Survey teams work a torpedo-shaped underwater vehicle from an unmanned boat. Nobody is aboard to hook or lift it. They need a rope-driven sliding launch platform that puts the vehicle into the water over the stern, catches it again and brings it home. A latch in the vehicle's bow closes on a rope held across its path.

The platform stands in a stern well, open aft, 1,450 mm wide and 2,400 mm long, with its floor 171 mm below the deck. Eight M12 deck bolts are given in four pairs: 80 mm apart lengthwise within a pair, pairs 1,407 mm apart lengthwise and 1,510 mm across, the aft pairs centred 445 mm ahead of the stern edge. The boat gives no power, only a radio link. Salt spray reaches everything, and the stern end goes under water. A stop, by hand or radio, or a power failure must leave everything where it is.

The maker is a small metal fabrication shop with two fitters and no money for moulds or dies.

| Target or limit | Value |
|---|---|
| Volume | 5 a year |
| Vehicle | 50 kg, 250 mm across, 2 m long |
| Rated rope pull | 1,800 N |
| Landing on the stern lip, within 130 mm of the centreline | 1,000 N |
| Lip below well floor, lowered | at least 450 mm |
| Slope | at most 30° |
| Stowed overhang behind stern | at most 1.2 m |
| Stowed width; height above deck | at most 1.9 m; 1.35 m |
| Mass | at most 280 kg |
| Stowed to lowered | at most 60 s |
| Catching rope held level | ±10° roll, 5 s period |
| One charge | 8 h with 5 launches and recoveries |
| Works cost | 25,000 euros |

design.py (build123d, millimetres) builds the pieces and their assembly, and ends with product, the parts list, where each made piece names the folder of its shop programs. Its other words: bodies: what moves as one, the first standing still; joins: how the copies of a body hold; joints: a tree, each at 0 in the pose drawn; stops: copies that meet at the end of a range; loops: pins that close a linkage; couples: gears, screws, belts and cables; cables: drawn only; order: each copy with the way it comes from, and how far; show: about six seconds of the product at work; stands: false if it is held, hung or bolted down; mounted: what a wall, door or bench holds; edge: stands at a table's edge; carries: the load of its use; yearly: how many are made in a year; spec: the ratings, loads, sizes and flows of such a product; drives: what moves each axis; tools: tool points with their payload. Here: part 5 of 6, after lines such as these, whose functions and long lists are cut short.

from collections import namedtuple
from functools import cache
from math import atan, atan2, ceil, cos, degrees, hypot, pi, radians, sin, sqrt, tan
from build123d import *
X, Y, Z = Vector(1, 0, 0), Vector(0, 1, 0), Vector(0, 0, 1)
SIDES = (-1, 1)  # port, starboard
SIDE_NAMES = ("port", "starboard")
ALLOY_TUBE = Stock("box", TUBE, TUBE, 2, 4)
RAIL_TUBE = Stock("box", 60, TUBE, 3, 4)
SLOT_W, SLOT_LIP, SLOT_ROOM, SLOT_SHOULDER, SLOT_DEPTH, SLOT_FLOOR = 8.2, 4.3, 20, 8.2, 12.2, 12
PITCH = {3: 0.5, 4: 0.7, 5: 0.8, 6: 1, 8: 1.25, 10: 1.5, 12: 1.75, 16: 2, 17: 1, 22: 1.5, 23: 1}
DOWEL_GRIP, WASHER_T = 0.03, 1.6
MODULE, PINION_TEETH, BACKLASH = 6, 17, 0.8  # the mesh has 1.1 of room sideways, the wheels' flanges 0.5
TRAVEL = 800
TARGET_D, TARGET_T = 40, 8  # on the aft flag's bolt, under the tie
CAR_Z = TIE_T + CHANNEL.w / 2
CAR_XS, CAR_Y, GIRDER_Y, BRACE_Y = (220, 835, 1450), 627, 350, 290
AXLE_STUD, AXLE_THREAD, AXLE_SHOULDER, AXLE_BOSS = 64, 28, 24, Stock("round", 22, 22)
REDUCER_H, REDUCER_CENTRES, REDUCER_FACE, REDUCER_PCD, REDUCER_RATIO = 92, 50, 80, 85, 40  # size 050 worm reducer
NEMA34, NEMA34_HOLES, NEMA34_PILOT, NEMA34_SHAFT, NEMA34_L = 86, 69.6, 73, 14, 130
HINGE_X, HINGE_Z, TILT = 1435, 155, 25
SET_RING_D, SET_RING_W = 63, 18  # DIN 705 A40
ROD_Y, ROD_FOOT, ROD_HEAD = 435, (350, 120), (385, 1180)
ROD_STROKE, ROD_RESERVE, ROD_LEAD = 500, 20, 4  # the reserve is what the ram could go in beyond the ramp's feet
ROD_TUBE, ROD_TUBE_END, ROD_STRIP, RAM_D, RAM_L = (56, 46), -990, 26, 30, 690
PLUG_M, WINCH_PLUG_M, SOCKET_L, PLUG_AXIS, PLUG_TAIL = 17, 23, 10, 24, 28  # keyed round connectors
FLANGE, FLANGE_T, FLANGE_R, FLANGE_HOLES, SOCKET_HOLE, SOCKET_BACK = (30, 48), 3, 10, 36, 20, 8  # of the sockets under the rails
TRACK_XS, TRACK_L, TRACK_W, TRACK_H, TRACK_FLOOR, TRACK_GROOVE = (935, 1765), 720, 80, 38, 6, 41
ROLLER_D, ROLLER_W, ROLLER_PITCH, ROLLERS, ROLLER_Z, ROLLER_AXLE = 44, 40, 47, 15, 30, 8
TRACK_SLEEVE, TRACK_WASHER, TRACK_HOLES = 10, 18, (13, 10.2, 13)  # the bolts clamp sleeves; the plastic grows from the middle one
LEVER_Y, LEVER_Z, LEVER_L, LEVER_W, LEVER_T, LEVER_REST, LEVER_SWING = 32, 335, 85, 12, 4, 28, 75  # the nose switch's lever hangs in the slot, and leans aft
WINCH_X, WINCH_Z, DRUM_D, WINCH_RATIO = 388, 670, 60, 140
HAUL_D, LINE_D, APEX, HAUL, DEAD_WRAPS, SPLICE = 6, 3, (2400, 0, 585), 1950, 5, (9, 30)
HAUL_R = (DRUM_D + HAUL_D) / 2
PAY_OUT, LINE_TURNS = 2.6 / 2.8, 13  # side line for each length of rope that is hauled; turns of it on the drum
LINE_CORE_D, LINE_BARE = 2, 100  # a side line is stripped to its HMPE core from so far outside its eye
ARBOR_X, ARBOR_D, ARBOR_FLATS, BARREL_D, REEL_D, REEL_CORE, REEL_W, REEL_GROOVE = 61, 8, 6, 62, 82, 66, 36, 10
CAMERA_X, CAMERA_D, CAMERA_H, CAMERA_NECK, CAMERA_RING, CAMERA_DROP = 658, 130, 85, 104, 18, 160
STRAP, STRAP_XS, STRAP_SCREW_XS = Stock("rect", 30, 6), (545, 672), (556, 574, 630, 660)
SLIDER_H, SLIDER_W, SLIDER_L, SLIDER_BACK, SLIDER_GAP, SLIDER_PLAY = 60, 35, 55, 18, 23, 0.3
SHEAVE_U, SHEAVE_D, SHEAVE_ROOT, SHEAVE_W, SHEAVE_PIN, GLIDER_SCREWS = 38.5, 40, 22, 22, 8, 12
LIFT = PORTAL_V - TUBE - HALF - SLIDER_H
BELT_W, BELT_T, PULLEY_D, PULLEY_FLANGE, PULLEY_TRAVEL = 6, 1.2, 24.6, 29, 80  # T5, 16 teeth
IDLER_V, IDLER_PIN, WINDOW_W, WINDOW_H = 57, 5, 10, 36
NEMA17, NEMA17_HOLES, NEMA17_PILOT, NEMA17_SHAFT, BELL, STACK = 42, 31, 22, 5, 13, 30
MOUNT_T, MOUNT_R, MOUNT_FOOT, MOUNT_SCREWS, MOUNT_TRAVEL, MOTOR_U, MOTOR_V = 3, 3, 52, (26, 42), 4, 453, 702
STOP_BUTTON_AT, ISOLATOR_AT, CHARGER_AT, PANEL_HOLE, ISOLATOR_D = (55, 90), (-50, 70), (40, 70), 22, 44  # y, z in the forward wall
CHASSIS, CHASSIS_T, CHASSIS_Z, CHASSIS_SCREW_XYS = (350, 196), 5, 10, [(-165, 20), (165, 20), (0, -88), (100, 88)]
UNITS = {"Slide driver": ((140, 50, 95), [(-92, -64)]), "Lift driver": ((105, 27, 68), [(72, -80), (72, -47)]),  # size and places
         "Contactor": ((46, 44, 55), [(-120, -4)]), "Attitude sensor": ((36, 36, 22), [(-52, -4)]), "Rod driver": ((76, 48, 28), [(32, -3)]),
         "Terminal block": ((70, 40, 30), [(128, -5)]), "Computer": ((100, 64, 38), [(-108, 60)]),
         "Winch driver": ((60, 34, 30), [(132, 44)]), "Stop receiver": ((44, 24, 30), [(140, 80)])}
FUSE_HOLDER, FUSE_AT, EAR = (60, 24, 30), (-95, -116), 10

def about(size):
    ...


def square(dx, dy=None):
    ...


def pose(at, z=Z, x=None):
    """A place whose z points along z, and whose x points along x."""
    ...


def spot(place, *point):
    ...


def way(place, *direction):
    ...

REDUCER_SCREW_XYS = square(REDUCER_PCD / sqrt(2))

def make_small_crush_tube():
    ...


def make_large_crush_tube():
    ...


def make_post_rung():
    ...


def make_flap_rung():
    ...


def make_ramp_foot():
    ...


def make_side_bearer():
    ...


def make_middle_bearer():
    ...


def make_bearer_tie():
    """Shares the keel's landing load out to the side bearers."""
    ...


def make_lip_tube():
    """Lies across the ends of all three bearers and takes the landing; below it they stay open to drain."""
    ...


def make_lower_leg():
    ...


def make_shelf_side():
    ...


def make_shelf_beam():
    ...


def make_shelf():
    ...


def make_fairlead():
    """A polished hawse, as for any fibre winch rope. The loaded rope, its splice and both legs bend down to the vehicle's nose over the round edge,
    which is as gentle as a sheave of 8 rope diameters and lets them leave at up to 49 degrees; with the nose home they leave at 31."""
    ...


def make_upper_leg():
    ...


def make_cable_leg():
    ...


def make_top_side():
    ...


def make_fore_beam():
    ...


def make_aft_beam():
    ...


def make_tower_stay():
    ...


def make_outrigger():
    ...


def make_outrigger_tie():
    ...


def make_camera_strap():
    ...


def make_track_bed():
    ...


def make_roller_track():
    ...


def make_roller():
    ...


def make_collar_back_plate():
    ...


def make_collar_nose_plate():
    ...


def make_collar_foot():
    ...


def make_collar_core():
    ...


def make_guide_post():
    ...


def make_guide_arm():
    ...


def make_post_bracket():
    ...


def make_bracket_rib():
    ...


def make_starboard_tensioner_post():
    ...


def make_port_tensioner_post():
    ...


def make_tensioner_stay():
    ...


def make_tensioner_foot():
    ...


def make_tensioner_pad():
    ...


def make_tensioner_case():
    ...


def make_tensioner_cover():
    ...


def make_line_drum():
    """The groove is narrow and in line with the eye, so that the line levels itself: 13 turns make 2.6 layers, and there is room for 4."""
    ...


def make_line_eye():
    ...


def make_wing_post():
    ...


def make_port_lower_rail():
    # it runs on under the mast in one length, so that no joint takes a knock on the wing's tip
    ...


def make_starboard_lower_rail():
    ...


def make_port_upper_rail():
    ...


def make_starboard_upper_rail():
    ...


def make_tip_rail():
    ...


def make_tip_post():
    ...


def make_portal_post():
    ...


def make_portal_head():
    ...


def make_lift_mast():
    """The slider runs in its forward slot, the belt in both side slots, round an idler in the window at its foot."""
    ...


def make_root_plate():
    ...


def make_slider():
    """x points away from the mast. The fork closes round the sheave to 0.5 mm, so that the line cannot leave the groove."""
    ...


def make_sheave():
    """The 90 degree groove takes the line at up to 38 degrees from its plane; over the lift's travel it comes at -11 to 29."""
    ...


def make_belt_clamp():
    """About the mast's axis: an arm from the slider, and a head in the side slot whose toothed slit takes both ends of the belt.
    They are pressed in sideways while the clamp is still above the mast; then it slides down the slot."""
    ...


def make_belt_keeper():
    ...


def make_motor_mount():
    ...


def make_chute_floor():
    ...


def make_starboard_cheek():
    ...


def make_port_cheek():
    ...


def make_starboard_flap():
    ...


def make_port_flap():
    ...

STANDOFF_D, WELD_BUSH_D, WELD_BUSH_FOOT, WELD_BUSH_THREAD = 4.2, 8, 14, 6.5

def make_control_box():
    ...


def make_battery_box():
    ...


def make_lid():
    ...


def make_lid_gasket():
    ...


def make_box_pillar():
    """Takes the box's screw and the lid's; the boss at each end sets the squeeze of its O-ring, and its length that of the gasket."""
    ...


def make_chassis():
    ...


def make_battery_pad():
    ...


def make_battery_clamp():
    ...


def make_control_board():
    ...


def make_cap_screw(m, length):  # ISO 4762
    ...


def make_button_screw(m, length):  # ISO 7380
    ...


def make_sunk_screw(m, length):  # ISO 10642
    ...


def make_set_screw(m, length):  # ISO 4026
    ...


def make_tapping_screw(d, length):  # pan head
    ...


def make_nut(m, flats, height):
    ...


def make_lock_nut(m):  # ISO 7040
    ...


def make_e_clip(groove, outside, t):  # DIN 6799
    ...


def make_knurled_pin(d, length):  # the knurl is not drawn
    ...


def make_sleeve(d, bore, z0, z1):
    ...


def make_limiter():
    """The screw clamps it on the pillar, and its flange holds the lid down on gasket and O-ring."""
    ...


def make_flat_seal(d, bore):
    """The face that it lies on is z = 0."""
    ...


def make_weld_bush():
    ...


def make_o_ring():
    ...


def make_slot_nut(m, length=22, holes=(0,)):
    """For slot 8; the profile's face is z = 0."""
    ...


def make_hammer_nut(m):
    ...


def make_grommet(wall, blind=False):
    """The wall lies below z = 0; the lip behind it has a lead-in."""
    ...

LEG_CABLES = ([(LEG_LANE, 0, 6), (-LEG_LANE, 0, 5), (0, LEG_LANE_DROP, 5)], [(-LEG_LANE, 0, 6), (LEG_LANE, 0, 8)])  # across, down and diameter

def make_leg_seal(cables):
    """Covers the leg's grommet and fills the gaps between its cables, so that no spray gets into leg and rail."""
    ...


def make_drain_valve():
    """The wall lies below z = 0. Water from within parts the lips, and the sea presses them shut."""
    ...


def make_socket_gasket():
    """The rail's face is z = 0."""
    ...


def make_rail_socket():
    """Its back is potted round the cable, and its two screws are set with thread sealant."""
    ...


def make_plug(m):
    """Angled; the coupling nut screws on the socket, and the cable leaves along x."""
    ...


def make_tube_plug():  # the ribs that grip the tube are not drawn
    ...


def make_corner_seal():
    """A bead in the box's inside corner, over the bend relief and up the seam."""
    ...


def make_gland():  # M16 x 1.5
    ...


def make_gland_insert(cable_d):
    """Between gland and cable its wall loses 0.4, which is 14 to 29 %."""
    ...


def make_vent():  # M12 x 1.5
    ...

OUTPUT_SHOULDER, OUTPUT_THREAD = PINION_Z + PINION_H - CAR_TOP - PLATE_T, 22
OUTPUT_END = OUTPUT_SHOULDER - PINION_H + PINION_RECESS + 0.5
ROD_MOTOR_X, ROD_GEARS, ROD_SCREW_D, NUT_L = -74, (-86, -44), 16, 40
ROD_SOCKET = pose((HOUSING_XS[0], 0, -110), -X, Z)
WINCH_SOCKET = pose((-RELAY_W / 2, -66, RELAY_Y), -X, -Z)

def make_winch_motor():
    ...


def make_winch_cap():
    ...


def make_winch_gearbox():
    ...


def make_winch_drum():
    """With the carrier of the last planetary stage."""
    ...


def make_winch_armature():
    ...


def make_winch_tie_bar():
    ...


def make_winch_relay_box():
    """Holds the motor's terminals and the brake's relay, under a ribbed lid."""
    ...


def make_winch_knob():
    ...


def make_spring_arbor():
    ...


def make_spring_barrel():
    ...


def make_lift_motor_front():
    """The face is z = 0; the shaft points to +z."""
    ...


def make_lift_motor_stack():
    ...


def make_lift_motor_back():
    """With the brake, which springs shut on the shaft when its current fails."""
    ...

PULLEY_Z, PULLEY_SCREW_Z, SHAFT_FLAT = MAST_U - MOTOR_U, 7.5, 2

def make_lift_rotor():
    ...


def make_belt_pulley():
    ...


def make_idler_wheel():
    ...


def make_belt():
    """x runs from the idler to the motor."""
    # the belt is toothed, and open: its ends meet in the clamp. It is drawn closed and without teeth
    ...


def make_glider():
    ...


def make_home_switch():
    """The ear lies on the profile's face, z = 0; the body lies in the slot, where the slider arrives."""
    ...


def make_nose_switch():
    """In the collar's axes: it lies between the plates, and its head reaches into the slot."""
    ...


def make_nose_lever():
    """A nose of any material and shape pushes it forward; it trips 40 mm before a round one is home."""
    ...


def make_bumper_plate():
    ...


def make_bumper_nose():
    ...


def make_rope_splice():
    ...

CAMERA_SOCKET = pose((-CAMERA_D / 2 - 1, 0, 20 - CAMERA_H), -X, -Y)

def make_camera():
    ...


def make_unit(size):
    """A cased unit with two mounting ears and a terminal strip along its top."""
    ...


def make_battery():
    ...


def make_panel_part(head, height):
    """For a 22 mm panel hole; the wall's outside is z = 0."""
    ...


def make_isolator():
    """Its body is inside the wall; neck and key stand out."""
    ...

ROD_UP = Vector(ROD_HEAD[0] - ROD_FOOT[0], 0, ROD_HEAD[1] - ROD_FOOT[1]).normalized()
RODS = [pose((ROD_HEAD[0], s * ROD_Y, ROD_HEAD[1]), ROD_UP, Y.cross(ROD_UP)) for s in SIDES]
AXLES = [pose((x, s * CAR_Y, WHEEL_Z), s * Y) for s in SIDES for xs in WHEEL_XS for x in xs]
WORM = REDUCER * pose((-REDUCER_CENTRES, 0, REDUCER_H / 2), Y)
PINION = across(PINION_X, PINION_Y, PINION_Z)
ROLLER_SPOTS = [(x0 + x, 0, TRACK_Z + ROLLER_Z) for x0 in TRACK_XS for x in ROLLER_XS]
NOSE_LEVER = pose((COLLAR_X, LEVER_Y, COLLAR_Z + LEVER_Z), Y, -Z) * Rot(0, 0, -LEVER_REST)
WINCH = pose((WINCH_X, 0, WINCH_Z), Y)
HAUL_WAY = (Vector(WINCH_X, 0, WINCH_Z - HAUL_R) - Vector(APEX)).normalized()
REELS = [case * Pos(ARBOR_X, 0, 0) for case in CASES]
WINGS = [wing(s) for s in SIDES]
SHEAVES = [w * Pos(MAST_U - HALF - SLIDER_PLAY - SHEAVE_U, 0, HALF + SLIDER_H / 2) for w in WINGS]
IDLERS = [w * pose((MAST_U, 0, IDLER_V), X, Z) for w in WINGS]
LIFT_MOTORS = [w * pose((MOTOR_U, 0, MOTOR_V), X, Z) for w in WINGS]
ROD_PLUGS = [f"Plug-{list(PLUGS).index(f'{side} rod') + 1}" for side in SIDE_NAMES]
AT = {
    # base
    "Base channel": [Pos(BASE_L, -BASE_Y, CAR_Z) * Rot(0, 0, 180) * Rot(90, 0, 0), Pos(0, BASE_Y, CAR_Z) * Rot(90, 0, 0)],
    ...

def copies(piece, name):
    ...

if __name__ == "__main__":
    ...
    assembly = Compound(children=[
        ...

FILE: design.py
        *copies(make_post_rung(), "Post rung"),  # Post rung
        *copies(make_flap_rung(), "Flap rung"),  # Flap rung
        *copies(make_ramp_foot(), "Ramp foot"),  # Ramp foot
        *copies(make_tube_plug(), "Foot plug"),  # Foot plug
        *copies(make_side_bearer(), "Side bearer"),  # Side bearer
        *copies(make_middle_bearer(), "Middle bearer"),  # Middle bearer
        *copies(make_bearer_tie(), "Bearer tie"),  # Bearer tie
        *copies(make_lip_tube(), "Lip tube"),  # Lip tube
        *copies(make_small_crush_tube(), "Small crush tube"),  # Small crush tube
        *copies(make_large_crush_tube(), "Large crush tube"),  # Large crush tube
        *copies(make_lower_leg(), "Lower leg"),  # Lower leg
        *copies(make_shelf_side(), "Shelf side"),  # Shelf side
        *copies(make_shelf_beam(), "Shelf beam"),  # Shelf beam
        *copies(make_shelf(), "Shelf"),  # Shelf
        *copies(make_upper_leg(), "Upper leg"),  # Upper leg
        *copies(make_cable_leg(), "Cable leg"),  # Cable leg
        *copies(make_top_side(), "Top side"),  # Top side
        *copies(make_fore_beam(), "Fore beam"),  # Fore beam
        *copies(make_aft_beam(), "Aft beam"),  # Aft beam
        *copies(make_tower_stay(), "Tower stay"),  # Tower stay
        *copies(make_outrigger(), "Outrigger"),  # Outrigger
        *copies(make_outrigger_tie(), "Outrigger tie"),  # Outrigger tie
        *copies(make_grommet(ALLOY_TUBE.wall), "Leg grommet"),  # Leg grommet
        *copies(make_leg_seal(LEG_CABLES[0]), "Port leg seal"),  # Port leg seal
        *copies(make_leg_seal(LEG_CABLES[1]), "Starboard leg seal"),  # Starboard leg seal
        *copies(make_grommet(RAIL_TUBE.wall), "Rail grommet"),  # Rail grommet
        *copies(make_grommet(RAIL_TUBE.wall, blind=True), "Blind grommet"),  # Blind grommet
        *copies(make_drain_valve(), "Drain valve"),  # Drain valve
        *copies(make_socket_gasket(), "Socket gasket"),  # Socket gasket
        *copies(make_rail_socket(), "Rail socket"),  # Rail socket
        *copies(make_button_screw(3, 8), "Socket screw"),  # Socket screw
        *copies(make_plug(PLUG_M), "Plug"),  # Plug
        *copies(make_camera_strap(), "Camera strap"),  # Camera strap
        *copies(make_button_screw(6, 55), "Strap bolt"),  # Strap bolt
        *copies(make_lock_nut(6), "Strap nut"),  # Strap nut
        *copies(make_button_screw(6, 16), "Camera screw"),  # Camera screw
        *copies(make_camera(), "Camera"),  # Camera
        *copies(make_winch_motor(), "Winch motor"),  # Winch motor
        *copies(make_winch_cap(), "Winch cap"),  # Winch cap
        *copies(make_winch_gearbox(), "Winch gearbox"),  # Winch gearbox
        *copies(make_winch_drum(), "Winch drum"),  # Winch drum
        *copies(make_winch_armature(), "Winch armature"),  # Winch armature
        *copies(make_winch_relay_box(), "Winch relay box"),  # Winch relay box
        *copies(make_winch_knob(), "Winch knob"),  # Winch knob
        *copies(make_winch_tie_bar(), "Winch tie bar"),  # Winch tie bar
        *copies(make_cap_screw(8, 30), "Winch bolt"),  # Winch bolt
        *copies(make_lock_nut(8), "Winch nut"),  # Winch nut
        *copies(make_plug(WINCH_PLUG_M), "Winch plug"),  # Winch plug
        *copies(make_fairlead(), "Fairlead"),  # Fairlead
        *copies(make_sunk_screw(6, 25), "Fairlead screw"),  # Fairlead screw
        *copies(make_lock_nut(6), "Fairlead nut"),  # Fairlead nut
        *copies(make_rope_splice(), "Rope splice"),  # Rope splice
        *copies(make_track_bed(), "Track bed"),  # Track bed
        *copies(make_roller_track(), "Roller track"),  # Roller track
        *copies(make_sleeve(TRACK_SLEEVE, 6.4, 0, TRACK_FLOOR), "Track sleeve"),  # Track sleeve
        *copies(make_sleeve(TRACK_WASHER, 6.4, 0, WASHER_T), "Track washer"),  # Track washer
        *copies(make_button_screw(6, 60), "Track bolt"),  # Track bolt
        *copies(make_lock_nut(6), "Track nut"),  # Track nut
        *copies(make_roller(), "Roller"),  # Roller
        *copies(make_knurled_pin(ROLLER_AXLE, TRACK_W), "Roller axle"),  # Roller axle
        *copies(make_collar_foot(), "Collar foot"),  # Collar foot
        *copies(make_collar_core(), "Collar core"),  # Collar core
        *copies(make_nose_switch(), "Nose switch"),  # Nose switch
        *copies(make_nose_lever(), "Nose lever"),  # Nose lever
        *copies(make_collar_back_plate(), "Collar back plate"),  # Collar back plate
        *copies(make_collar_nose_plate(), "Collar nose plate"),  # Collar nose plate
        *copies(make_tapping_screw(4.8, 38), "Collar screw"),  # Collar screw
        *copies(make_sunk_screw(6, 60), "Collar bolt"),  # Collar bolt
        *copies(make_lock_nut(6), "Collar nut"),  # Collar nut
        *copies(make_button_screw(6, 50), "Spine screw"),  # Spine screw
        *copies(make_guide_post(), "Guide post"),  # Guide post
        *copies(make_button_screw(8, 60), "Post screw"),  # Post screw
        *copies(make_guide_arm(), "Guide arm"),  # Guide arm
        *copies(make_post_bracket(), "Post bracket"),  # Post bracket
        *copies(make_bracket_rib(), "Bracket rib"),  # Bracket rib
        *copies(make_slot_nut(8), "Bracket nut"),  # Bracket nut
        *copies(make_button_screw(8, 16), "Bracket screw"),  # Bracket screw
        *copies(make_slot_nut(8), "Arm nut"),  # Arm nut
        *copies(make_button_screw(8, 50), "Arm screw"),  # Arm screw
        *copies(make_slot_nut(8), "Bumper nut"),  # Bumper nut
        *copies(make_bumper_plate(), "Bumper plate"),  # Bumper plate
        *copies(make_bumper_nose(), "Bumper nose"),  # Bumper nose
        *copies(make_port_tensioner_post(), "Port tensioner post"),  # Port tensioner post
        *copies(make_starboard_tensioner_post(), "Starboard tensioner post"),  # Starboard tensioner post
        *copies(make_tensioner_stay(), "Tensioner stay"),  # Tensioner stay
        *copies(make_tensioner_foot(), "Tensioner foot"),  # Tensioner foot
        *copies(make_tensioner_pad(), "Tensioner pad"),  # Tensioner pad
        *copies(make_button_screw(8, 50), "Foot screw"),  # Foot screw
        *copies(make_tensioner_case(), "Tensioner case"),  # Tensioner case
        *copies(make_tensioner_cover(), "Tensioner cover"),  # Tensioner cover
        *copies(make_button_screw(6, 12), "Case screw"),  # Case screw
        *copies(make_button_screw(4, 10), "Cover screw"),  # Cover screw
        *copies(make_spring_arbor(), "Spring arbor"),  # Spring arbor
        *copies(make_spring_barrel(), "Spring barrel"),  # Spring barrel
        *copies(make_line_drum(), "Line drum"),  # Line drum
        *copies(make_line_eye(), "Line eye"),  # Line eye
        *copies(make_e_clip(12, 23, 1.3), "Eye clip"),  # Eye clip
        *copies(make_chute_floor(), "Chute floor"),  # Chute floor
        *copies(make_port_cheek(), "Port cheek"),  # Port cheek
        *copies(make_starboard_cheek(), "Starboard cheek"),  # Starboard cheek
        *copies(make_port_flap(), "Port flap"),  # Port flap
        *copies(make_starboard_flap(), "Starboard flap"),  # Starboard flap
        *copies(make_tapping_screw(4.8, 13), "Chute screw"),  # Chute screw
        *copies(make_button_screw(6, 55), "Flap bolt"),  # Flap bolt
        *copies(make_lock_nut(6), "Flap nut"),  # Flap nut
        *copies(make_wing_post(), "Wing post"),  # Wing post
        *copies(make_button_screw(8, 60), "Wing post screw"),  # Wing post screw
        *copies(make_button_screw(8, 60), "Wing bolt"),  # Wing bolt
        *copies(make_lock_nut(8), "Wing nut"),  # Wing nut
        *copies(make_port_lower_rail(), "Port lower rail"),  # Port lower rail
        *copies(make_starboard_lower_rail(), "Starboard lower rail"),  # Starboard lower rail
        *copies(make_port_upper_rail(), "Port upper rail"),  # Port upper rail
        *copies(make_starboard_upper_rail(), "Starboard upper rail"),  # Starboard upper rail
        *copies(make_tip_rail(), "Tip rail"),  # Tip rail
        *copies(make_tip_post(), "Tip post"),  # Tip post
        *copies(make_portal_post(), "Portal post"),  # Portal post
        *copies(make_portal_head(), "Portal head"),  # Portal head
        *copies(make_button_screw(8, 40), "Portal screw"),  # Portal screw
        *copies(make_lift_mast(), "Lift mast"),  # Lift mast
        *copies(make_button_screw(8, 40), "Frame screw"),  # Frame screw
        *copies(make_root_plate(), "Root plate"),  # Root plate
        *copies(make_slot_nut(8), "Root nut"),  # Root nut
        *copies(make_button_screw(8, 16), "Root screw"),  # Root screw
        *copies(make_hammer_nut(6), "Hammer nut"),  # Hammer nut
        *copies(make_button_screw(6, 12), "Flange screw"),  # Flange screw
        *copies(make_motor_mount(), "Motor mount"),  # Motor mount
        *copies(make_slot_nut(4, 32, about(MOUNT_SCREWS[1] - MOUNT_SCREWS[0])), "Mount nut"),  # Mount nut
        *copies(make_button_screw(4, 12), "Mount screw"),  # Mount screw
        *copies(make_lift_motor_front(), "Lift motor front"),  # Lift motor front
        *copies(make_lift_motor_stack(), "Lift motor stack"),  # Lift motor stack
        *copies(make_lift_motor_back(), "Lift motor back"),  # Lift motor back
        *copies(make_lift_rotor(), "Lift rotor"),  # Lift rotor
        *copies(make_button_screw(3, 8), "Lift motor screw"),  # Lift motor screw
        *copies(make_belt_pulley(), "Belt pulley"),  # Belt pulley
        *copies(make_set_screw(3, 5), "Pulley screw"),  # Pulley screw
        *copies(make_idler_wheel(), "Idler wheel"),  # Idler wheel
        *copies(make_sleeve(8, IDLER_PIN, *about(WINDOW_W - 0.2)), "Idler sleeve"),  # Idler sleeve
        *copies(make_knurled_pin(IDLER_PIN, 16), "Idler pin"),  # Idler pin
        *copies(make_belt(), "Belt"),  # Belt
        *copies(make_glider(), "Glider"),  # Glider
        *copies(make_slider(), "Slider"),  # Slider
        *copies(make_sunk_screw(4, 25), "Glider screw"),  # Glider screw
        *copies(make_sheave(), "Sheave"),  # Sheave
        *copies(make_knurled_pin(SHEAVE_PIN, SLIDER_H), "Sheave pin"),  # Sheave pin
        *copies(make_belt_clamp(), "Belt clamp"),  # Belt clamp
        *copies(make_button_screw(4, 16), "Clamp screw"),  # Clamp screw
        *copies(make_belt_keeper(), "Belt keeper"),  # Belt keeper
        *copies(make_tapping_screw(2.9, 9.5), "Keeper screw"),  # Keeper screw
        *copies(make_home_switch(), "Home switch"),  # Home switch
        *copies(make_hammer_nut(4), "Home nut"),  # Home nut
        *copies(make_button_screw(4, 10), "Home screw"),  # Home screw
        *copies(make_control_box(), "Control box"),  # Control box
        *copies(make_battery_box(), "Battery box"),  # Battery box
        *copies(make_corner_seal(), "Corner seal"),  # Corner seal
        *copies(make_box_pillar(), "Box pillar"),  # Box pillar
        *copies(make_o_ring(), "Pillar ring"),  # Pillar ring
        *copies(make_button_screw(6, 55), "Box screw"),  # Box screw
        *copies(make_lid(), "Control lid"),  # Control lid
        *copies(make_lid(), "Battery lid"),  # Battery lid
        *copies(make_lid_gasket(), "Lid gasket"),  # Lid gasket
        *copies(make_limiter(), "Lid sleeve"),  # Lid sleeve
        *copies(make_cap_screw(6, 25), "Lid screw"),  # Lid screw
        *copies(make_gland(), "Gland"),  # Gland
        *copies(make_gland_insert(5), "Sensor cable seal"),  # Sensor cable seal
        *copies(make_gland_insert(6), "Lift cable seal"),  # Lift cable seal
        *copies(make_gland_insert(7), "Power cable seal"),  # Power cable seal
        *copies(make_gland_insert(8), "Slide cable seal"),  # Slide cable seal
        *copies(make_nut(16, 22, 5), "Gland nut"),  # Gland nut
        *copies(make_flat_seal(17, 12), "Vent seal"),  # Vent seal
        *copies(make_vent(), "Vent"),  # Vent
        *copies(make_nut(12, 17, 5), "Vent nut"),  # Vent nut
        *copies(make_weld_bush(), "Weld bush"),  # Weld bush
        *copies(make_chassis(), "Chassis"),  # Chassis
        *copies(make_button_screw(4, 10), "Chassis screw"),  # Chassis screw
        *copies(make_unit(UNITS["Slide driver"][0]), "Slide driver"),  # Slide driver
        *copies(make_unit(UNITS["Lift driver"][0]), "Lift driver"),  # Lift driver
        *copies(make_unit(UNITS["Contactor"][0]), "Contactor"),  # Contactor
        *copies(make_unit(UNITS["Attitude sensor"][0]), "Attitude sensor"),  # Attitude sensor
        *copies(make_unit(UNITS["Rod driver"][0]), "Rod driver"),  # Rod driver
        *copies(make_unit(UNITS["Winch driver"][0]), "Winch driver"),  # Winch driver
        *copies(make_unit(UNITS["Terminal block"][0]), "Terminal block"),  # Terminal block
        *copies(make_unit(UNITS["Computer"][0]), "Computer"),  # Computer
        *copies(make_unit(UNITS["Stop receiver"][0]), "Stop receiver"),  # Stop receiver
        *copies(make_button_screw(4, 8), "Unit screw"),  # Unit screw
        *copies(make_sleeve(STANDOFF_D, 3, 0, 12), "Board standoff"),  # Board standoff
        *copies(make_control_board(), "Control board"),  # Control board
        *copies(make_button_screw(3, 6), "Board screw"),  # Board screw
        *copies(make_flat_seal(30, PANEL_HOLE), "Panel seal"),  # Panel seal
        *copies(make_panel_part(36, 24), "Stop button"),  # Stop button
        *copies(make_isolator(), "Isolator"),  # Isolator
        *copies(make_panel_part(31, 14), "Charging socket"),  # Charging socket
        *copies(make_nut(PANEL_HOLE, 28, 6), "Panel nut"),  # Panel nut
        *copies(make_battery(), "Battery"),  # Battery
        *copies(make_battery_clamp(), "Battery clamp"),  # Battery clamp
        *copies(make_battery_pad(), "Battery pad"),  # Battery pad
        *copies(make_unit(FUSE_HOLDER), "Fuse holder"),  # Fuse holder
        *copies(make_button_screw(4, 8), "Battery box screw"),  # Battery box screw
    ])


# ================================================================ pieces
STEEL, FRAME_STEEL, GEAR_STEEL, STAINLESS = "mild steel S235", "structural steel S355", "steel C45", "stainless steel 316"
ALLOY, EXTRUSION, SHEET, ACETAL = "aluminium 6061-T6", "aluminium 6063-T6", "aluminium 5052-H32", "acetal (POM)"
DARK, GREY, PALE, BOX_GREY, WHITE, BLACK = "#4e4e4e paint", "#9c9c9c paint", "#b4b4b4 paint", "#bebec2 paint", "#f4f4fa paint", "black plastic"
OLIVE, RAMP_ORANGE, TOWER_ORANGE, ICE = "#585a08 paint", "#f7a850 paint", "#f9a01b paint", "#a6ccd6 anodised aluminium"
LIME, TURQUOISE, LILAC, MAGENTA = "#86c840 paint", "#10c8d0 paint", "#d4d2e8 plastic", "#e878e8 plastic"
WHEEL_BEARING = "double-row ball bearing 3203-2RS, stainless"
WORM_REDUCER = "self-locking worm reducer size 050, 40:1, NEMA 34 input, keyed output shaft 25 with shoulder and M10 end thread"
SLIDE_STEPPER = "closed-loop stepper motor NEMA 34, 8 N m, 6 A, with encoder, IP65"
PUSH_ROD = "linear actuator (electric push rod) 24 V 8 A, 2500 N, stroke 500, self-locking lead screw Tr16x4, adjustable end switches with signal outputs, Hall sensor, IP66"
ELECTRIC_WINCH = "electric winch with DC motor 24 V 400 W, planetary gearbox 140:1 rated for 84 N m at the drum, load brake, absolute multi-turn encoder on RS-485, IP67"
LIFT_STEPPER = "closed-loop stepper motor NEMA 17, 0.65 N m, 2 A, with encoder and spring-applied brake 0.5 N m, 24 V 6 W, IP65"
SPRING_MOTOR = "spiral spring motor in a barrel with two drive studs, 1.1 N m, 19.5 turns, stainless"
IDLER = "idler pulley for belt T5 on two sealed ball bearings, bore 5"
FLAT_SWITCH = "flat inductive proximity switch for all metals, 24 V 200 mA PNP, normally closed, 8 mm range, IP68"
LEVER_SWITCH = "compact limit switch with a sprung roller lever, 24 V 1 A, normally closed, trips at 20 degrees, IP67"
BUMPER = "polyurethane bumper on a plate with M8 stud"


def made(folder, material, finish):
    return {"folder": folder, "material": material, "finish": finish}


def standard(name):
    """Stainless A4 throughout."""
    return {"bought": name, "finish": STAINLESS}


def unit(name, grams, finish, threads=()):
    return {"bought": name, "grams": grams, "finish": finish, **({"threads": threads} if threads else {})}


def rubber(name, grams, finish="black rubber"):
    return {**unit(name, grams, finish), "material": "rubber"}


def female(m, mouth, along, depth):
    return {"male": False, "d": m, "pitch": PITCH[m], "from": mouth, "to": Vector(mouth) + along * depth}


def socket_thread(m, place):
    return {**female(m, place.position, way(place, 0, 0, 1), SOCKET_L), "male": True}


def knurled_pin(d, length):
    return unit(f"knurled pin {d} x {length}, knurl at one end, stainless", round(0.0062 * d * d * length), STAINLESS)


def slot_nut(m, holes=(0,)):
    return unit(f"T-nut M{m} for slot 8, spring ball, stainless", 14, STAINLESS, [female(m, (x, 0, -1.3), -Z, SLOT_LIP + 4.7) for x in holes])


def hammer_nut(m):
    return unit(f"hammer nut M{m} for slot 8, stainless", 3, STAINLESS, [female(m, (0, 0, -1.3), -Z, SLOT_LIP + 2.5)])


PIECES = {
    "Base channel": made("base_channel", STEEL, DARK),
    "Deck bracket": made("deck_bracket", STEEL, DARK),
    "Fore tie": made("fore_tie", ALLOY, PALE),
    "Lower tie": made("lower_tie", ALLOY, PALE),
    "Rack diagonal": made("rack_diagonal", ALLOY, PALE),
    "Tie screw": standard("ISO10642 M6x20"),
    "Tie nut": standard("ISO7040 M6"),
    "Upper tie": made("upper_tie", ALLOY, PALE),
    "Flag tie": made("flag_tie", ALLOY, PALE),
    "Upper tie screw": standard("ISO4017 M6x20"),
    "Upper tie nut": standard("ISO7040 M6"),
    "Rack": made("rack", GEAR_STEEL, "zinc steel"),
    "Rack screw": standard("ISO10642 M6x16"),
    "Fore flag": made("fore_flag", ALLOY, WHITE),
    "Fore flag screw": standard("ISO10642 M6x16"),
    "Aft flag": made("aft_flag", ALLOY, WHITE),
    "Aft flag screw": standard("ISO10642 M5x16"),
    "Flag bolt": standard("ISO4017 M8x50"),
    "Flag nut": standard("ISO4032 M8"),
    "Flag target": {**made("flag_target", STEEL, "zinc steel"), "threads": [female(8, (0, 0, TARGET_T), -Z, TARGET_T)]},
    "Target nut": standard("ISO4035 M8"),
    "Fore stop": made("fore_stop", STEEL, DARK),
    "Aft stop": made("aft_stop", ALLOY, DARK),
    "Buffer": {"bought": "FOOT 16x5"},
    "End cross tube": made("end_cross_tube", FRAME_STEEL, OLIVE),
    "Hinge cross tube": made("hinge_cross_tube", FRAME_STEEL, OLIVE),
    "Middle cross tube": made("middle_cross_tube", FRAME_STEEL, OLIVE),
    "Cross tube cap": made("cross_tube_cap", FRAME_STEEL, OLIVE),
    "Fore side tube": made("fore_side_tube", FRAME_STEEL, OLIVE),
    "Aft side tube": made("aft_side_tube", FRAME_STEEL, OLIVE),
    "Axle boss": made("axle_boss", FRAME_STEEL, OLIVE),
    "Girder": made("girder", FRAME_STEEL, OLIVE),
    "Keel tube": made("keel_tube", FRAME_STEEL, OLIVE),
    "Inner strut": made("inner_strut", FRAME_STEEL, OLIVE),
    "Outer strut": made("outer_strut", FRAME_STEEL, OLIVE),
    "Carriage brace": made("carriage_brace", FRAME_STEEL, OLIVE),
    "Rod plate": made("rod_plate", FRAME_STEEL, OLIVE),
    "Drive plate": made("drive_plate", FRAME_STEEL, OLIVE),
    "Hinge seat": made("hinge_seat", FRAME_STEEL, OLIVE),
    "Tackle eye": made("tackle_eye", FRAME_STEEL, OLIVE),
    "Wheel axle": {**made("wheel_axle", STAINLESS, STAINLESS), "threads": [{**female(16, (0, 0, -AXLE_STUD), Z, AXLE_THREAD), "male": True}]},
    "Axle shim": unit("shim ring DIN 988 16 x 22, stainless, 0.5 to 2 as needed", 1, STAINLESS),
    "Axle nut": standard("ISO7040 M16"),
    "Wheel bearing inner": unit(WHEEL_BEARING, 30, "steel"),
    "Wheel bearing outer": unit(WHEEL_BEARING, 66, "steel"),
    "Axle clip": standard("DIN6799 12"),
    "Wheel": made("wheel", ACETAL, "white plastic"),
    "Reducer case": unit(WORM_REDUCER, 1900, "#9fe3f5 paint", [*[female(8, (*xy, 0), Z, 16) for xy in REDUCER_SCREW_XYS], *[female(6, (x - REDUCER_CENTRES, REDUCER_FACE, REDUCER_H / 2 + z), -Y, 14) for x, z in square(NEMA34_HOLES)]]),
    "Reducer wheel": unit(WORM_REDUCER, 1400, "steel", [female(10, (0, 0, OUTPUT_END), Z, OUTPUT_THREAD)]),
    "Reducer worm": unit(WORM_REDUCER, 400, "steel"),
    "Reducer screw": standard("ISO4762 M8x20"),
    "Slide motor": unit(SLIDE_STEPPER, 2800, PALE),
    "Slide rotor": unit(SLIDE_STEPPER, 1200, "steel"),
    "Slide motor screw": standard("ISO4762 M6x20"),
    "Pinion": made("pinion", GEAR_STEEL, "zinc steel"),
    "Pinion screw": standard("ISO4026 M6x10"),
    "Pinion washer": unit("wide washer ISO 7093 for M10, stainless", 12, STAINLESS),
    "Pinion bolt": standard("ISO7380 M10x20"),
    "End switch": unit(FLAT_SWITCH, 25, BLACK),
    "Switch screw": standard("ISO4762 M3x10"),
    "Cable tie": unit("cable tie 4.8 wide, weatherproof nylon", 2, BLACK),
    "Hinge block": made("hinge_block", ALLOY, WHITE),
    "Hinge bush": made("hinge_bush", ACETAL, "white plastic"),
    "Block screw": standard("ISO4762 M10x25"),
    "Rod clevis": made("rod_clevis", ALLOY, WHITE),
    "Clevis screw": standard("ISO7380 M8x30"),
    "Clevis nut": standard("ISO7040 M8"),
    "Hinge shaft": made("hinge_shaft", STAINLESS, STAINLESS),
    "Shaft plug": rubber("ribbed rubber plug for round tube 40 x 5", 16, "white rubber"),
    "Hinge lug": made("hinge_lug", ALLOY, WHITE),
    "Lug screw": standard("ISO7380 M8x55"),
    "Lug set screw": standard("ISO4026 M8x12"),
    "Set ring": unit("set ring DIN 705 A40, stainless", 260, STAINLESS, [female(10, (SET_RING_D / 2, 0, SET_RING_W / 2), -X, 11.5)]),
    "Ring set screw": standard("ISO4026 M10x12"),
    "Rod hanger": made("rod_hanger", ALLOY, WHITE),
    "Hanger shim": made("hanger_shim", STAINLESS, STAINLESS),
    "Hanger screw": standard("ISO7380 M8x55"),
    "Rod pin": made("rod_pin", STAINLESS, STAINLESS),
    "Pin clip": standard("DIN6799 9"),
    "Rod housing": unit(PUSH_ROD, 700, "#3e3e3e plastic", [socket_thread(PLUG_M, ROD_SOCKET)]),
    "Rod tube": unit(PUSH_ROD, 1400, "#a6a6aa paint"),
    "Rod motor": unit(PUSH_ROD, 1500, "zinc steel"),
    "Rod screw": unit(PUSH_ROD, 1100, "steel"),
    "Rod ram": unit(PUSH_ROD, 1300, STAINLESS),
    "Eye bush": unit("polymer plain bush 12 x 14 x 26", 2, "#d8cf9c plastic"),
    "Port rail": made("port_rail", ALLOY, RAMP_ORANGE),
    "Starboard rail": made("starboard_rail", ALLOY, RAMP_ORANGE),
    "Inner rail": made("inner_rail", ALLOY, RAMP_ORANGE),
    "Spine": made("spine", ALLOY, RAMP_ORANGE),
    "Rail doubler": made("rail_doubler", ALLOY, RAMP_ORANGE),
    "Head tube": made("head_tube", ALLOY, RAMP_ORANGE),
    "Stern tube": made("stern_tube", ALLOY, RAMP_ORANGE),
    "End tube cap": made("end_tube_cap", ALLOY, RAMP_ORANGE),
    "Rung": made("rung", ALLOY, RAMP_ORANGE),
    "Rung strip": made("rung_strip", "ASA", "white plastic"),
    "Post rung": made("post_rung", ALLOY, RAMP_ORANGE),
    "Flap rung": made("flap_rung", ALLOY, RAMP_ORANGE),
    "Ramp foot": made("ramp_foot", ALLOY, RAMP_ORANGE),
    "Foot plug": unit("ribbed plug for square tube 40 x 2", 15, BLACK),
    "Side bearer": made("side_bearer", ALLOY, RAMP_ORANGE),
    "Middle bearer": made("middle_bearer", ALLOY, RAMP_ORANGE),
    "Bearer tie": made("bearer_tie", ALLOY, RAMP_ORANGE),
    "Lip tube": made("lip_tube", ALLOY, RAMP_ORANGE),
    "Small crush tube": made("small_crush_tube", ALLOY, RAMP_ORANGE),
    "Large crush tube": made("large_crush_tube", ALLOY, RAMP_ORANGE),
    "Lower leg": made("lower_leg", ALLOY, TOWER_ORANGE),
    "Shelf side": made("shelf_side", ALLOY, TOWER_ORANGE),
    "Shelf beam": made("shelf_beam", ALLOY, TOWER_ORANGE),
    "Shelf": made("shelf", SHEET, TOWER_ORANGE),
    "Upper leg": made("upper_leg", ALLOY, TOWER_ORANGE),
    "Cable leg": made("cable_leg", ALLOY, TOWER_ORANGE),
    "Top side": made("top_side", ALLOY, TOWER_ORANGE),
    "Fore beam": made("fore_beam", ALLOY, TOWER_ORANGE),
    "Aft beam": made("aft_beam", ALLOY, TOWER_ORANGE),
    "Tower stay": made("tower_stay", ALLOY, TOWER_ORANGE),
    "Outrigger": made("outrigger", ALLOY, TOWER_ORANGE),
    "Outrigger tie": made("outrigger_tie", ALLOY, TOWER_ORANGE),
    "Leg grommet": rubber("grommet for a 25 mm hole, wall 2", 3),
    "Port leg seal": rubber("plug of polyurethane marine sealant round the cables", 3),
    "Starboard leg seal": rubber("plug of polyurethane marine sealant round the cables", 3),
    "Rail grommet": rubber("grommet for a 25 mm hole, wall 3", 3),
    "Blind grommet": rubber("blind grommet for a 25 mm hole, wall 3", 3),
    "Drain valve": rubber("push-in duckbill drain valve for a 10 mm hole, wall 3, EPDM", 1),
    "Socket gasket": rubber("flange gasket 1.5 for the M17 socket, EPDM", 2),
    "Rail socket": unit("keyed flange socket M17 for power 9 A and signals, potted at the back, IP68 on both sides", 25, BLACK, [socket_thread(PLUG_M, Pos(0, 0, FLANGE_T))]),
    "Socket screw": standard("ISO7380 M3x8"),
    "Plug": unit("keyed angled plug M17 for power 9 A and signals, IP68", 30, BLACK, [female(PLUG_M, (0, 0, 2), Z, SOCKET_L - 2)]),
    "Camera strap": made("camera_strap", ALLOY, WHITE),
    "Strap bolt": standard("ISO7380 M6x55"),
    "Strap nut": standard("ISO7040 M6"),
    "Camera screw": standard("ISO7380 M6x16"),
    "Camera": unit("dome camera 24 V 6 W, IP67", 900, "white plastic", [socket_thread(PLUG_M, CAMERA_SOCKET), *[female(6, (x - CAMERA_X, 0, 0), -Z, 12) for x in STRAP_SCREW_XS[2:]]]),
    "Winch motor": unit(ELECTRIC_WINCH, 2600, TURQUOISE),
    "Winch cap": unit(ELECTRIC_WINCH, 200, WHITE),
    "Winch gearbox": unit(ELECTRIC_WINCH, 2000, TURQUOISE),
    "Winch drum": unit(ELECTRIC_WINCH, 1800, "#8d8488 paint"),
    "Winch armature": unit(ELECTRIC_WINCH, 1800, "steel"),
    "Winch relay box": unit(ELECTRIC_WINCH, 700, "#aaa29e plastic", [socket_thread(WINCH_PLUG_M, WINCH_SOCKET)]),
    "Winch knob": unit(ELECTRIC_WINCH, 60, PALE),
    "Winch tie bar": unit(ELECTRIC_WINCH, 110, "chrome"),
    "Winch bolt": standard("ISO4762 M8x30"),
    "Winch nut": standard("ISO7040 M8"),
    "Winch plug": unit("keyed angled plug M23 for power 30 A and signals, IP67", 70, BLACK, [female(WINCH_PLUG_M, (0, 0, 2), Z, SOCKET_L - 2)]),
    "Fairlead": made("fairlead", ALLOY, "#e8a020 anodised aluminium"),
    "Fairlead screw": standard("ISO10642 M6x25"),
    "Fairlead nut": standard("ISO7040 M6"),
    "Rope splice": unit("tapered three-way splice of the rope bridle, 6 mm HMPE, made up by a rigger", 4, MAGENTA),
    "Track bed": made("track_bed", SHEET, DARK),
    "Roller track": made("roller_track", "HDPE", "#3fae49 plastic"),
    "Track sleeve": unit("spacer sleeve 6.4 x 10 x 6, stainless", 2, STAINLESS),
    "Track washer": unit("wide washer ISO 7093 for M6, stainless", 3, STAINLESS),
    "Track bolt": standard("ISO7380 M6x60"),
    "Track nut": standard("ISO7040 M6"),
    "Roller": made("roller", ACETAL, "#0b7d14 plastic"),
    "Roller axle": knurled_pin(ROLLER_AXLE, TRACK_W),
    "Collar foot": made("collar_foot", ALLOY, WHITE),
    "Collar core": made("collar_core", ALLOY, WHITE),
    "Nose switch": unit(LEVER_SWITCH, 70, "white plastic"),
    "Nose lever": unit(LEVER_SWITCH, 25, "#55585c plastic"),
    "Collar back plate": made("collar_back_plate", "HDPE", LILAC),
    "Collar nose plate": made("collar_nose_plate", "HDPE", LILAC),
    "Collar screw": standard("TAPPING 4.8x38"),
    "Collar bolt": standard("ISO10642 M6x60"),
    "Collar nut": standard("ISO7040 M6"),
    "Spine screw": standard("ISO7380 M6x50"),
    "Guide post": made("guide_post", EXTRUSION, ICE),
    "Post screw": standard("ISO7380 M8x60"),
    "Guide arm": made("guide_arm", EXTRUSION, ICE),
    "Post bracket": made("post_bracket", SHEET, DARK),
    "Bracket rib": made("bracket_rib", SHEET, DARK),
    "Bracket nut": slot_nut(8),
    "Bracket screw": standard("ISO7380 M8x16"),
    "Arm nut": slot_nut(8),
    "Arm screw": standard("ISO7380 M8x50"),
    "Bumper nut": slot_nut(8),
    "Bumper plate": unit(BUMPER, 30, WHITE, [{**female(8, (0, 0, 0), -Z, 10), "male": True}]),
    "Bumper nose": unit(BUMPER, 5, "#e8a010 plastic"),
    "Port tensioner post": made("port_tensioner_post", ALLOY, DARK),
    "Starboard tensioner post": made("starboard_tensioner_post", ALLOY, DARK),
    "Tensioner stay": made("tensioner_stay", ALLOY, DARK),
    "Tensioner foot": made("tensioner_foot", ALLOY, DARK),
    "Tensioner pad": made("tensioner_pad", ALLOY, DARK),
    "Foot screw": standard("ISO7380 M8x50"),
    "Tensioner case": made("tensioner_case", ALLOY, GREY),
    "Tensioner cover": made("tensioner_cover", SHEET, GREY),
    "Case screw": standard("ISO7380 M6x12"),
    "Cover screw": standard("ISO7380 M4x10"),
    "Spring arbor": unit(SPRING_MOTOR, 310, STAINLESS),
    "Spring barrel": unit(SPRING_MOTOR, 130, STAINLESS),
    "Line drum": made("line_drum", ACETAL, "black plastic"),

    "Line eye": made("line_eye", ACETAL, "white plastic"),
    "Eye clip": standard("DIN6799 12"),
    "Chute floor": made("chute_floor", SHEET, WHITE),
    "Port cheek": made("port_cheek", SHEET, WHITE),
    "Starboard cheek": made("starboard_cheek", SHEET, WHITE),
    "Port flap": made("port_flap", SHEET, WHITE),
    "Starboard flap": made("starboard_flap", SHEET, WHITE),
    "Chute screw": standard("TAPPING 4.8x13"),
    "Flap bolt": standard("ISO7380 M6x55"),
    "Flap nut": standard("ISO7040 M6"),
    "Wing post": made("wing_post", EXTRUSION, ICE),
    "Wing post screw": standard("ISO7380 M8x60"),
    "Wing bolt": standard("ISO7380 M8x60"),
    "Wing nut": standard("ISO7040 M8"),
    "Port lower rail": made("port_lower_rail", EXTRUSION, ICE),
    "Starboard lower rail": made("starboard_lower_rail", EXTRUSION, ICE),
    "Port upper rail": made("port_upper_rail", EXTRUSION, ICE),
    "Starboard upper rail": made("starboard_upper_rail", EXTRUSION, ICE),
    "Tip rail": made("tip_rail", EXTRUSION, ICE),
    "Tip post": made("tip_post", EXTRUSION, ICE),
    "Portal post": made("portal_post", EXTRUSION, ICE),
    "Portal head": made("portal_head", EXTRUSION, ICE),
    "Portal screw": standard("ISO7380 M8x40"),
    "Lift mast": made("lift_mast", EXTRUSION, ICE),
    "Frame screw": standard("ISO7380 M8x40"),
    "Root plate": made("root_plate", SHEET, ICE),
    "Root nut": slot_nut(8),
    "Root screw": standard("ISO7380 M8x16"),
    "Hammer nut": hammer_nut(6),
    "Flange screw": standard("ISO7380 M6x12"),
    "Motor mount": made("motor_mount", "steel DC01", LIME),
    "Mount nut": slot_nut(4, about(MOUNT_SCREWS[1] - MOUNT_SCREWS[0])),
    "Mount screw": standard("ISO7380 M4x12"),
    "Lift motor front": unit(LIFT_STEPPER, 55, LIME, [female(3, (*xy, 0), -Z, 6) for xy in square(NEMA17_HOLES)]),
    "Lift motor stack": unit(LIFT_STEPPER, 260, "#333333 paint"),
    "Lift motor back": unit(LIFT_STEPPER, 270, LIME),
    "Lift rotor": unit(LIFT_STEPPER, 90, "steel"),
    "Lift motor screw": standard("ISO7380 M3x8"),
    "Belt pulley": unit("timing pulley T5, 16 teeth, bore 5", 17, "#7484a4 paint", [female(3, (8, 0, PULLEY_SCREW_Z), -X, 5.5)]),
    "Pulley screw": standard("ISO4026 M3x5"),
    "Idler wheel": unit(IDLER, 12, "aluminium"),
    "Idler sleeve": unit(IDLER, 3, "steel"),
    "Idler pin": knurled_pin(IDLER_PIN, 16),
    "Belt": rubber("open timing belt T5, 6 wide", 20),
    "Glider": unit("acetal glider for slot 8 with two M4 inserts", 12, BLACK, [female(4, (d * GLIDER_SCREWS / 2, 0, SLIDER_PLAY), -Z, 8.1) for d in SIDES]),
    "Slider": made("slider", ALLOY, "#2e2e2e paint"),
    "Glider screw": standard("ISO10642 M4x25"),
    "Sheave": made("sheave", ACETAL, "#62d810 plastic"),
    "Sheave pin": knurled_pin(SHEAVE_PIN, SLIDER_H),
    "Belt clamp": made("belt_clamp", "ASA", "black plastic"),
    "Clamp screw": standard("ISO7380 M4x16"),
    "Belt keeper": made("belt_keeper", STAINLESS, STAINLESS),
    "Keeper screw": standard("TAPPING 2.9x9.5"),
    "Home switch": unit("inductive switch for slot 8, for all metals, 24 V PNP, 2 mm range, IP67", 10, BLACK),
    "Home nut": hammer_nut(4),
    "Home screw": standard("ISO7380 M4x10"),
    "Control box": made("control_box", SHEET, BOX_GREY),
    "Battery box": made("battery_box", SHEET, BOX_GREY),
    "Corner seal": rubber("bead of polyurethane marine sealant", 12),
    "Box pillar": made("box_pillar", ALLOY, "aluminium"),
    "Pillar ring": {"bought": "ORING 12x2"},
    "Box screw": standard("ISO7380 M6x55"),
    "Control lid": made("lid", "ASA", "white plastic"),
    "Battery lid": made("lid", "ASA", "#555555 plastic"),
    "Lid gasket": made("lid_gasket", "foam", "#9a9a9a foam"),
    "Lid sleeve": unit("flanged compression limiter for M6, knurled, 10 x 12, flange 16 x 1.5", 6, STAINLESS),
    "Lid screw": standard("ISO4762 M6x25"),
    "Gland": {"bought": "GLAND M16"},
    "Sensor cable seal": rubber("reducing insert for gland M16, cable 5", 1),
    "Lift cable seal": rubber("reducing insert for gland M16, cable 6", 1),
    "Power cable seal": rubber("reducing insert for gland M16, cable 7", 1),
    "Slide cable seal": rubber("reducing insert for gland M16, cable 8", 1),
    "Gland nut": unit("gland lock nut M16 x 1.5", 2, BLACK, [{**female(16, (0, 0, 0), Z, 5), "pitch": 1.5}]),
    "Vent seal": rubber("flat seal 12 x 17 x 1.5, EPDM", 1),
    "Vent": unit("membrane vent M12 x 1.5, IP68", 3, BLACK, [{**female(12, (0, 0, 0), -Z, 10), "pitch": 1.5, "male": True}]),
    "Vent nut": unit("gland lock nut M12 x 1.5", 1, BLACK, [{**female(12, (0, 0, 0), Z, 5), "pitch": 1.5}]),
    "Weld bush": {**unit("blind weld bush M4 x 8 with a round foot, aluminium", 1, "aluminium", [female(4, (0, 0, CHASSIS_Z), -Z, WELD_BUSH_THREAD)]), "material": SHEET},
    "Chassis": made("chassis", SHEET, "aluminium"),
    "Chassis screw": standard("ISO7380 M4x10"),
    "Slide driver": unit("closed-loop stepper driver 24 to 80 V 8 A, pulse and enable inputs, alarm output", 580, BLACK),
    "Lift driver": unit("closed-loop stepper driver 24 V 3 A, pulse and enable inputs, alarm output, brake output 24 V 0.5 A", 200, BLACK),
    "Contactor": unit("DC contactor 24 V coil 80 A", 250, BLACK),
    "Attitude sensor": unit("attitude sensor with gyroscope and compass, 24 V, RS-485", 60, "#c03020 paint"),
    "Rod driver": unit("two-channel DC motor driver 24 V 2 x 12 A with Hall and end switch inputs, RS-485", 160, "#2050a0 paint"),
    "Winch driver": unit("DC motor driver 24 V 30 A, 60 A peak, with current limit, limit input and RS-485", 130, "#2050a0 paint"),
    "Terminal block": unit("distribution block 24 V 60 A: minus rail, two plus rails, six fuses", 140, "grey plastic"),
    "Computer": unit("fanless industrial computer 24 V 15 W with RS-485 and radio", 450, "aluminium"),
    "Stop receiver": unit("fail-safe radio emergency stop receiver 24 V, contacts 2 A, sold with its hand-held stop button", 60, "yellow plastic"),
    "Unit screw": standard("ISO7380 M4x8"),
    "Board standoff": standard("STANDOFF M3x12"),
    "Control board": made("control_board", "FR4", "green plastic"),
    "Board screw": standard("ISO7380 M3x6"),
    "Panel seal": rubber("flat seal 22 x 30 x 1.5, EPDM", 1),
    "Stop button": unit("latching emergency stop button 22 mm, two NC contacts 24 V 6 A, IP67", 70, "red plastic", [{**female(PANEL_HOLE, (0, 0, 0), -Z, 12), "male": True}]),
    "Isolator": unit("battery isolator switch 48 V 100 A, IP67", 120, "red plastic", [{**female(PANEL_HOLE, (0, 0, 0), Z, 12), "male": True}]),
    "Charging socket": unit("charging socket 30 V 10 A with cap, IP67", 40, BLACK, [{**female(PANEL_HOLE, (0, 0, 0), -Z, 12), "male": True}]),
    "Panel nut": unit("panel nut M22 x 1.5", 4, BLACK, [female(PANEL_HOLE, (0, 0, 0), Z, 6)]),
    "Battery": unit("LiFePO4 battery 25.6 V 40 Ah 80 A with protection board, thermistor and terminal covers", 8800, "#23407a plastic"),
    "Battery clamp": made("battery_clamp", SHEET, "aluminium"),
    "Battery pad": made("battery_pad", "foam", "#9a9a9a foam"),
    "Fuse holder": unit("fuse block 32 V with a 60 A main fuse and a 15 A charging fuse", 60, BLACK),
    "Battery box screw": standard("ISO7380 M4x8"),
}


def every(*names):
    return [f"{name}-{k + 1}" for name in names for k in range(len(AT[name]))]


def share(k, parts, *names):
    """The k-th of so many equal shares of each piece's copies."""
    return [copy for name in names for copy in every(name)[k * len(AT[name]) // parts:(k + 1) * len(AT[name]) // parts]]


def one_side(k, *names):
    return share(k, 2, *names)


def nth(name, *numbers):
    return [f"{name}-{n}" for n in numbers]


def between(first, last):
    names = list(AT)
    return names[names.index(first):names.index(last) + 1]


# ================================================================ bodies and joints
def hinge(name, on, place, **more):
    return {"name": name, "type": "hinge", "on": on, "moves": name, "at": place.position, "axis": way(place, 0, 0, 1), **more}


def slide(name, on, at, axis, travel, **more):
    return {"name": name, "type": "slide", "on": on, "moves": name, "at": at, "axis": axis, "range": [0, travel], **more}


WHEELS, ROLLER_COUNT = len(AXLES), len(ROLLER_SPOTS)
MOVING = {
    "pinion": every("Reducer wheel", "Pinion", "Pinion screw", "Pinion washer", "Pinion bolt"),
    "slide rotor": every("Reducer worm", "Slide rotor"),
    "winch": every("Winch drum"),
    "winch armature": every("Winch armature"),
    "haul": every("Rope splice"),
    "nose lever": every("Nose lever"),
    **{f"wheel {k + 1}": share(k, WHEELS, "Wheel", "Wheel bearing outer") for k in range(WHEELS)},
    **{f"roller {k + 1}": nth("Roller", k + 1) for k in range(ROLLER_COUNT)},
}
JOINTS = [
    {**slide("slide", "base", (CAR_XS[1], 0, CAR_Z), X, TRAVEL), "moves": "carriage"},
    {**hinge("tilt", "carriage", pose((HINGE_X, 0, HINGE_Z), Y), range=[0, TILT], after={"slide": TRAVEL}), "moves": "ramp"},
    hinge("pinion", "carriage", PINION),
    hinge("slide rotor", "carriage", WORM),
    hinge("winch", "ramp", WINCH),
    hinge("winch armature", "ramp", WINCH),
    # The splice has no guide: three taut ropes hold it on this line as far as the drum. A vehicle on the rollers pulls them down on to the fairlead, and the winch
    # takes 0.8 m more, winding on the splice and both legs, until the nose is in the collar; that part of the haul is left out of the range
    slide("haul", "ramp", APEX, HAUL_WAY, HAUL),
    hinge("nose lever", "ramp", NOSE_LEVER, range=[0, LEVER_SWING], holds_by=every("Nose switch", "Nose lever")),
    *[hinge(f"wheel {k + 1}", "carriage", place) for k, place in enumerate(AT["Wheel bearing inner"])],
    *[hinge(f"roller {k + 1}", "ramp", place) for k, place in enumerate(AT["Roller"])],
]
COUPLES = [
    {"follows": "pinion", "drive": "slide", "ratio": degrees(2 / (MODULE * PINION_TEETH)), "between": ["Pinion-1", "Rack-1"]},
    {"follows": "slide rotor", "drive": "pinion", "ratio": REDUCER_RATIO, "between": ["Reducer worm-1", "Reducer wheel-1"], "unit": True},
    {"follows": "winch armature", "drive": "winch", "ratio": WINCH_RATIO, "between": ["Winch armature-1", "Winch drum-1"], "unit": True},
    {"follows": "haul", "drive": "winch", "ratio": radians(HAUL_R), "cable": True},
    *[{"follows": f"wheel {k + 1}", "drive": "slide", "between": [f"Wheel-{k + 1}", f"Base channel-{2 * k // WHEELS + 1}"], "friction": True} for k in range(WHEELS)],
]
STOPS = [{"joint": "slide", "at": 0, "between": ["Wheel-1", "Buffer-1"]}, {"joint": "slide", "at": TRAVEL, "between": ["Wheel-4", "Buffer-3"]},
         {"joint": "tilt", "at": 0, "between": ["Foot plug-1", "End cross tube-1"]}]
# Slide: 4.3 N m at 300 rpm, 40:1 at 45%, pitch radius 51. Winch: 84 N m is over 1.8 kN on a third layer of rope, at 0.14 m/s. Lifts: 0.5 N m on a radius of 12.7.
DRIVES = [
    {"joint": "slide", "by": ["Slide motor-1", "Slide rotor-1"], "rated": 1500, "peak": 2000, "speed": 40, "brake": True},
    {"joint": "winch", "by": ["Winch motor-1", "Winch armature-1"], "rated": 84, "peak": 140, "speed": 178, "brake": True},
]
LOOPS = []
for k, side in enumerate(SIDE_NAMES):
    n = k + 1
    MOVING |= {
        f"{side} rod": one_side(k, "Rod housing", "Rod tube", "Rod motor") + nth("Eye bush", n) + [ROD_PLUGS[k]],
        f"{side} ram": one_side(k, "Rod ram") + nth("Eye bush", n + 2),
        f"{side} rod screw": one_side(k, "Rod screw"),
        f"{side} lift": one_side(k, "Glider", "Slider", "Glider screw", "Sheave pin", "Belt clamp", "Clamp screw", "Belt keeper", "Keeper screw"),
        f"{side} sheave": one_side(k, "Sheave"),
        f"{side} lift rotor": one_side(k, "Lift rotor", "Belt pulley", "Pulley screw"),
        f"{side} idler": one_side(k, "Idler wheel"),
        f"{side} reel": one_side(k, "Spring barrel", "Line drum"),
    }
    JOINTS += [
        hinge(f"{side} rod", "ramp", RODS[k] * Rot(-90, 0, 0)),
        slide(f"{side} ram", f"{side} rod", spot(RODS[k], 0, 0, ROD_TUBE_END), -ROD_UP, ROD_STROKE, range=[-ROD_RESERVE, ROD_STROKE - ROD_RESERVE]),
        hinge(f"{side} rod screw", f"{side} rod", RODS[k] * Pos(0, 0, ROD_GEARS[0])),
        slide(f"{side} lift", "ramp", AT["Glider"][k].position, way(WINGS[k], 0, 0, 1), LIFT),
        hinge(f"{side} sheave", f"{side} lift", SHEAVES[k]),
        hinge(f"{side} lift rotor", "ramp", LIFT_MOTORS[k]),
        hinge(f"{side} idler", "ramp", IDLERS[k]),
        hinge(f"{side} reel", "ramp", REELS[k]),
    ]
    LOOPS.append({"between": [f"{side} ram", "carriage"], "at": (ROD_FOOT[0], SIDES[k] * ROD_Y, ROD_FOOT[1]), "axis": Y})
    COUPLES += [
        {"follows": f"{side} rod screw", "drive": f"{side} ram", "ratio": 360 / ROD_LEAD, "between": [f"Rod screw-{n}", f"Rod ram-{n}"], "unit": True},
        {"follows": f"{side} lift rotor", "drive": f"{side} lift", "ratio": 360 / PULLEY_TRAVEL, "between": [f"Belt pulley-{n}", f"Belt clamp-{n}"], "belt": f"Belt-{n}"},
        {"follows": f"{side} idler", "drive": f"{side} lift rotor", "between": [f"Idler wheel-{n}", f"Belt pulley-{n}"], "belt": f"Belt-{n}"},
        # haul rope, leg and side line are spliced end to end, so that the winch turns the sheave and unwinds the reel
        {"follows": f"{side} reel", "drive": "winch", "ratio": -PAY_OUT * 2 * HAUL_R / (REEL_CORE + 3 * LINE_CORE_D), "cable": True},
        {"follows": f"{side} sheave", "drive": "winch", "ratio": -SIDES[k] * PAY_OUT * 2 * HAUL_R / (SHEAVE_ROOT + LINE_CORE_D), "cable": True},
    ]
    STOPS += [{"joint": f"{side} lift", "at": 0, "between": [f"Slider-{n}", f"{side.title()} lower rail-1"]},
              {"joint": f"{side} lift", "at": LIFT, "between": [f"Slider-{n}", f"Portal head-{n}"]}]
    DRIVES += [{"joint": "tilt", "by": [f"Rod motor-{n}", f"Rod ram-{n}"], "rated": 2450, "peak": 2950, "speed": 0.8, "brake": True},  # 2500 N at 15 mm/s, on an arm of 0.99 m or more
               {"joint": f"{side} lift", "by": [f"Lift motor stack-{n}", f"Lift rotor-{n}"], "rated": 40, "peak": 50, "speed": 150, "brake": True}]

FOOT_PINS = nth("Rod pin", 3, 4) + nth("Pin clip", 3, 4)
TAKEN = {copy for body in MOVING.values() for copy in body}
BODIES = {
    "base": every(*between("Base channel", "Buffer")),
    "carriage": [copy for copy in every(*between("End cross tube", "Clevis nut")) if copy not in TAKEN] + FOOT_PINS,
    "ramp": [copy for copy in every(*between("Hinge shaft", "Battery box screw")) if copy not in TAKEN and copy not in FOOT_PINS],
    **MOVING,
}


# ================================================================ joins; all welds are TIG fillets or butts
# Screws without a lock nut are set with threadlocker, and stainless ones in aluminium with jointing paste; neither is listed
def welded(copy, *others):
    return [[copy, other, "weld"] for other in others]


def paired(kind, name, other):
    """Each copy of a piece with the copy of the other that it belongs to."""
    mates = every(other)
    return [[copy, mates[k * len(mates) // len(AT[name])], kind] for k, copy in enumerate(every(name))]


BAY_ENDS = (["End cross tube-1", "Middle cross tube-1"], ["Middle cross tube-1", "Hinge cross tube-1"])
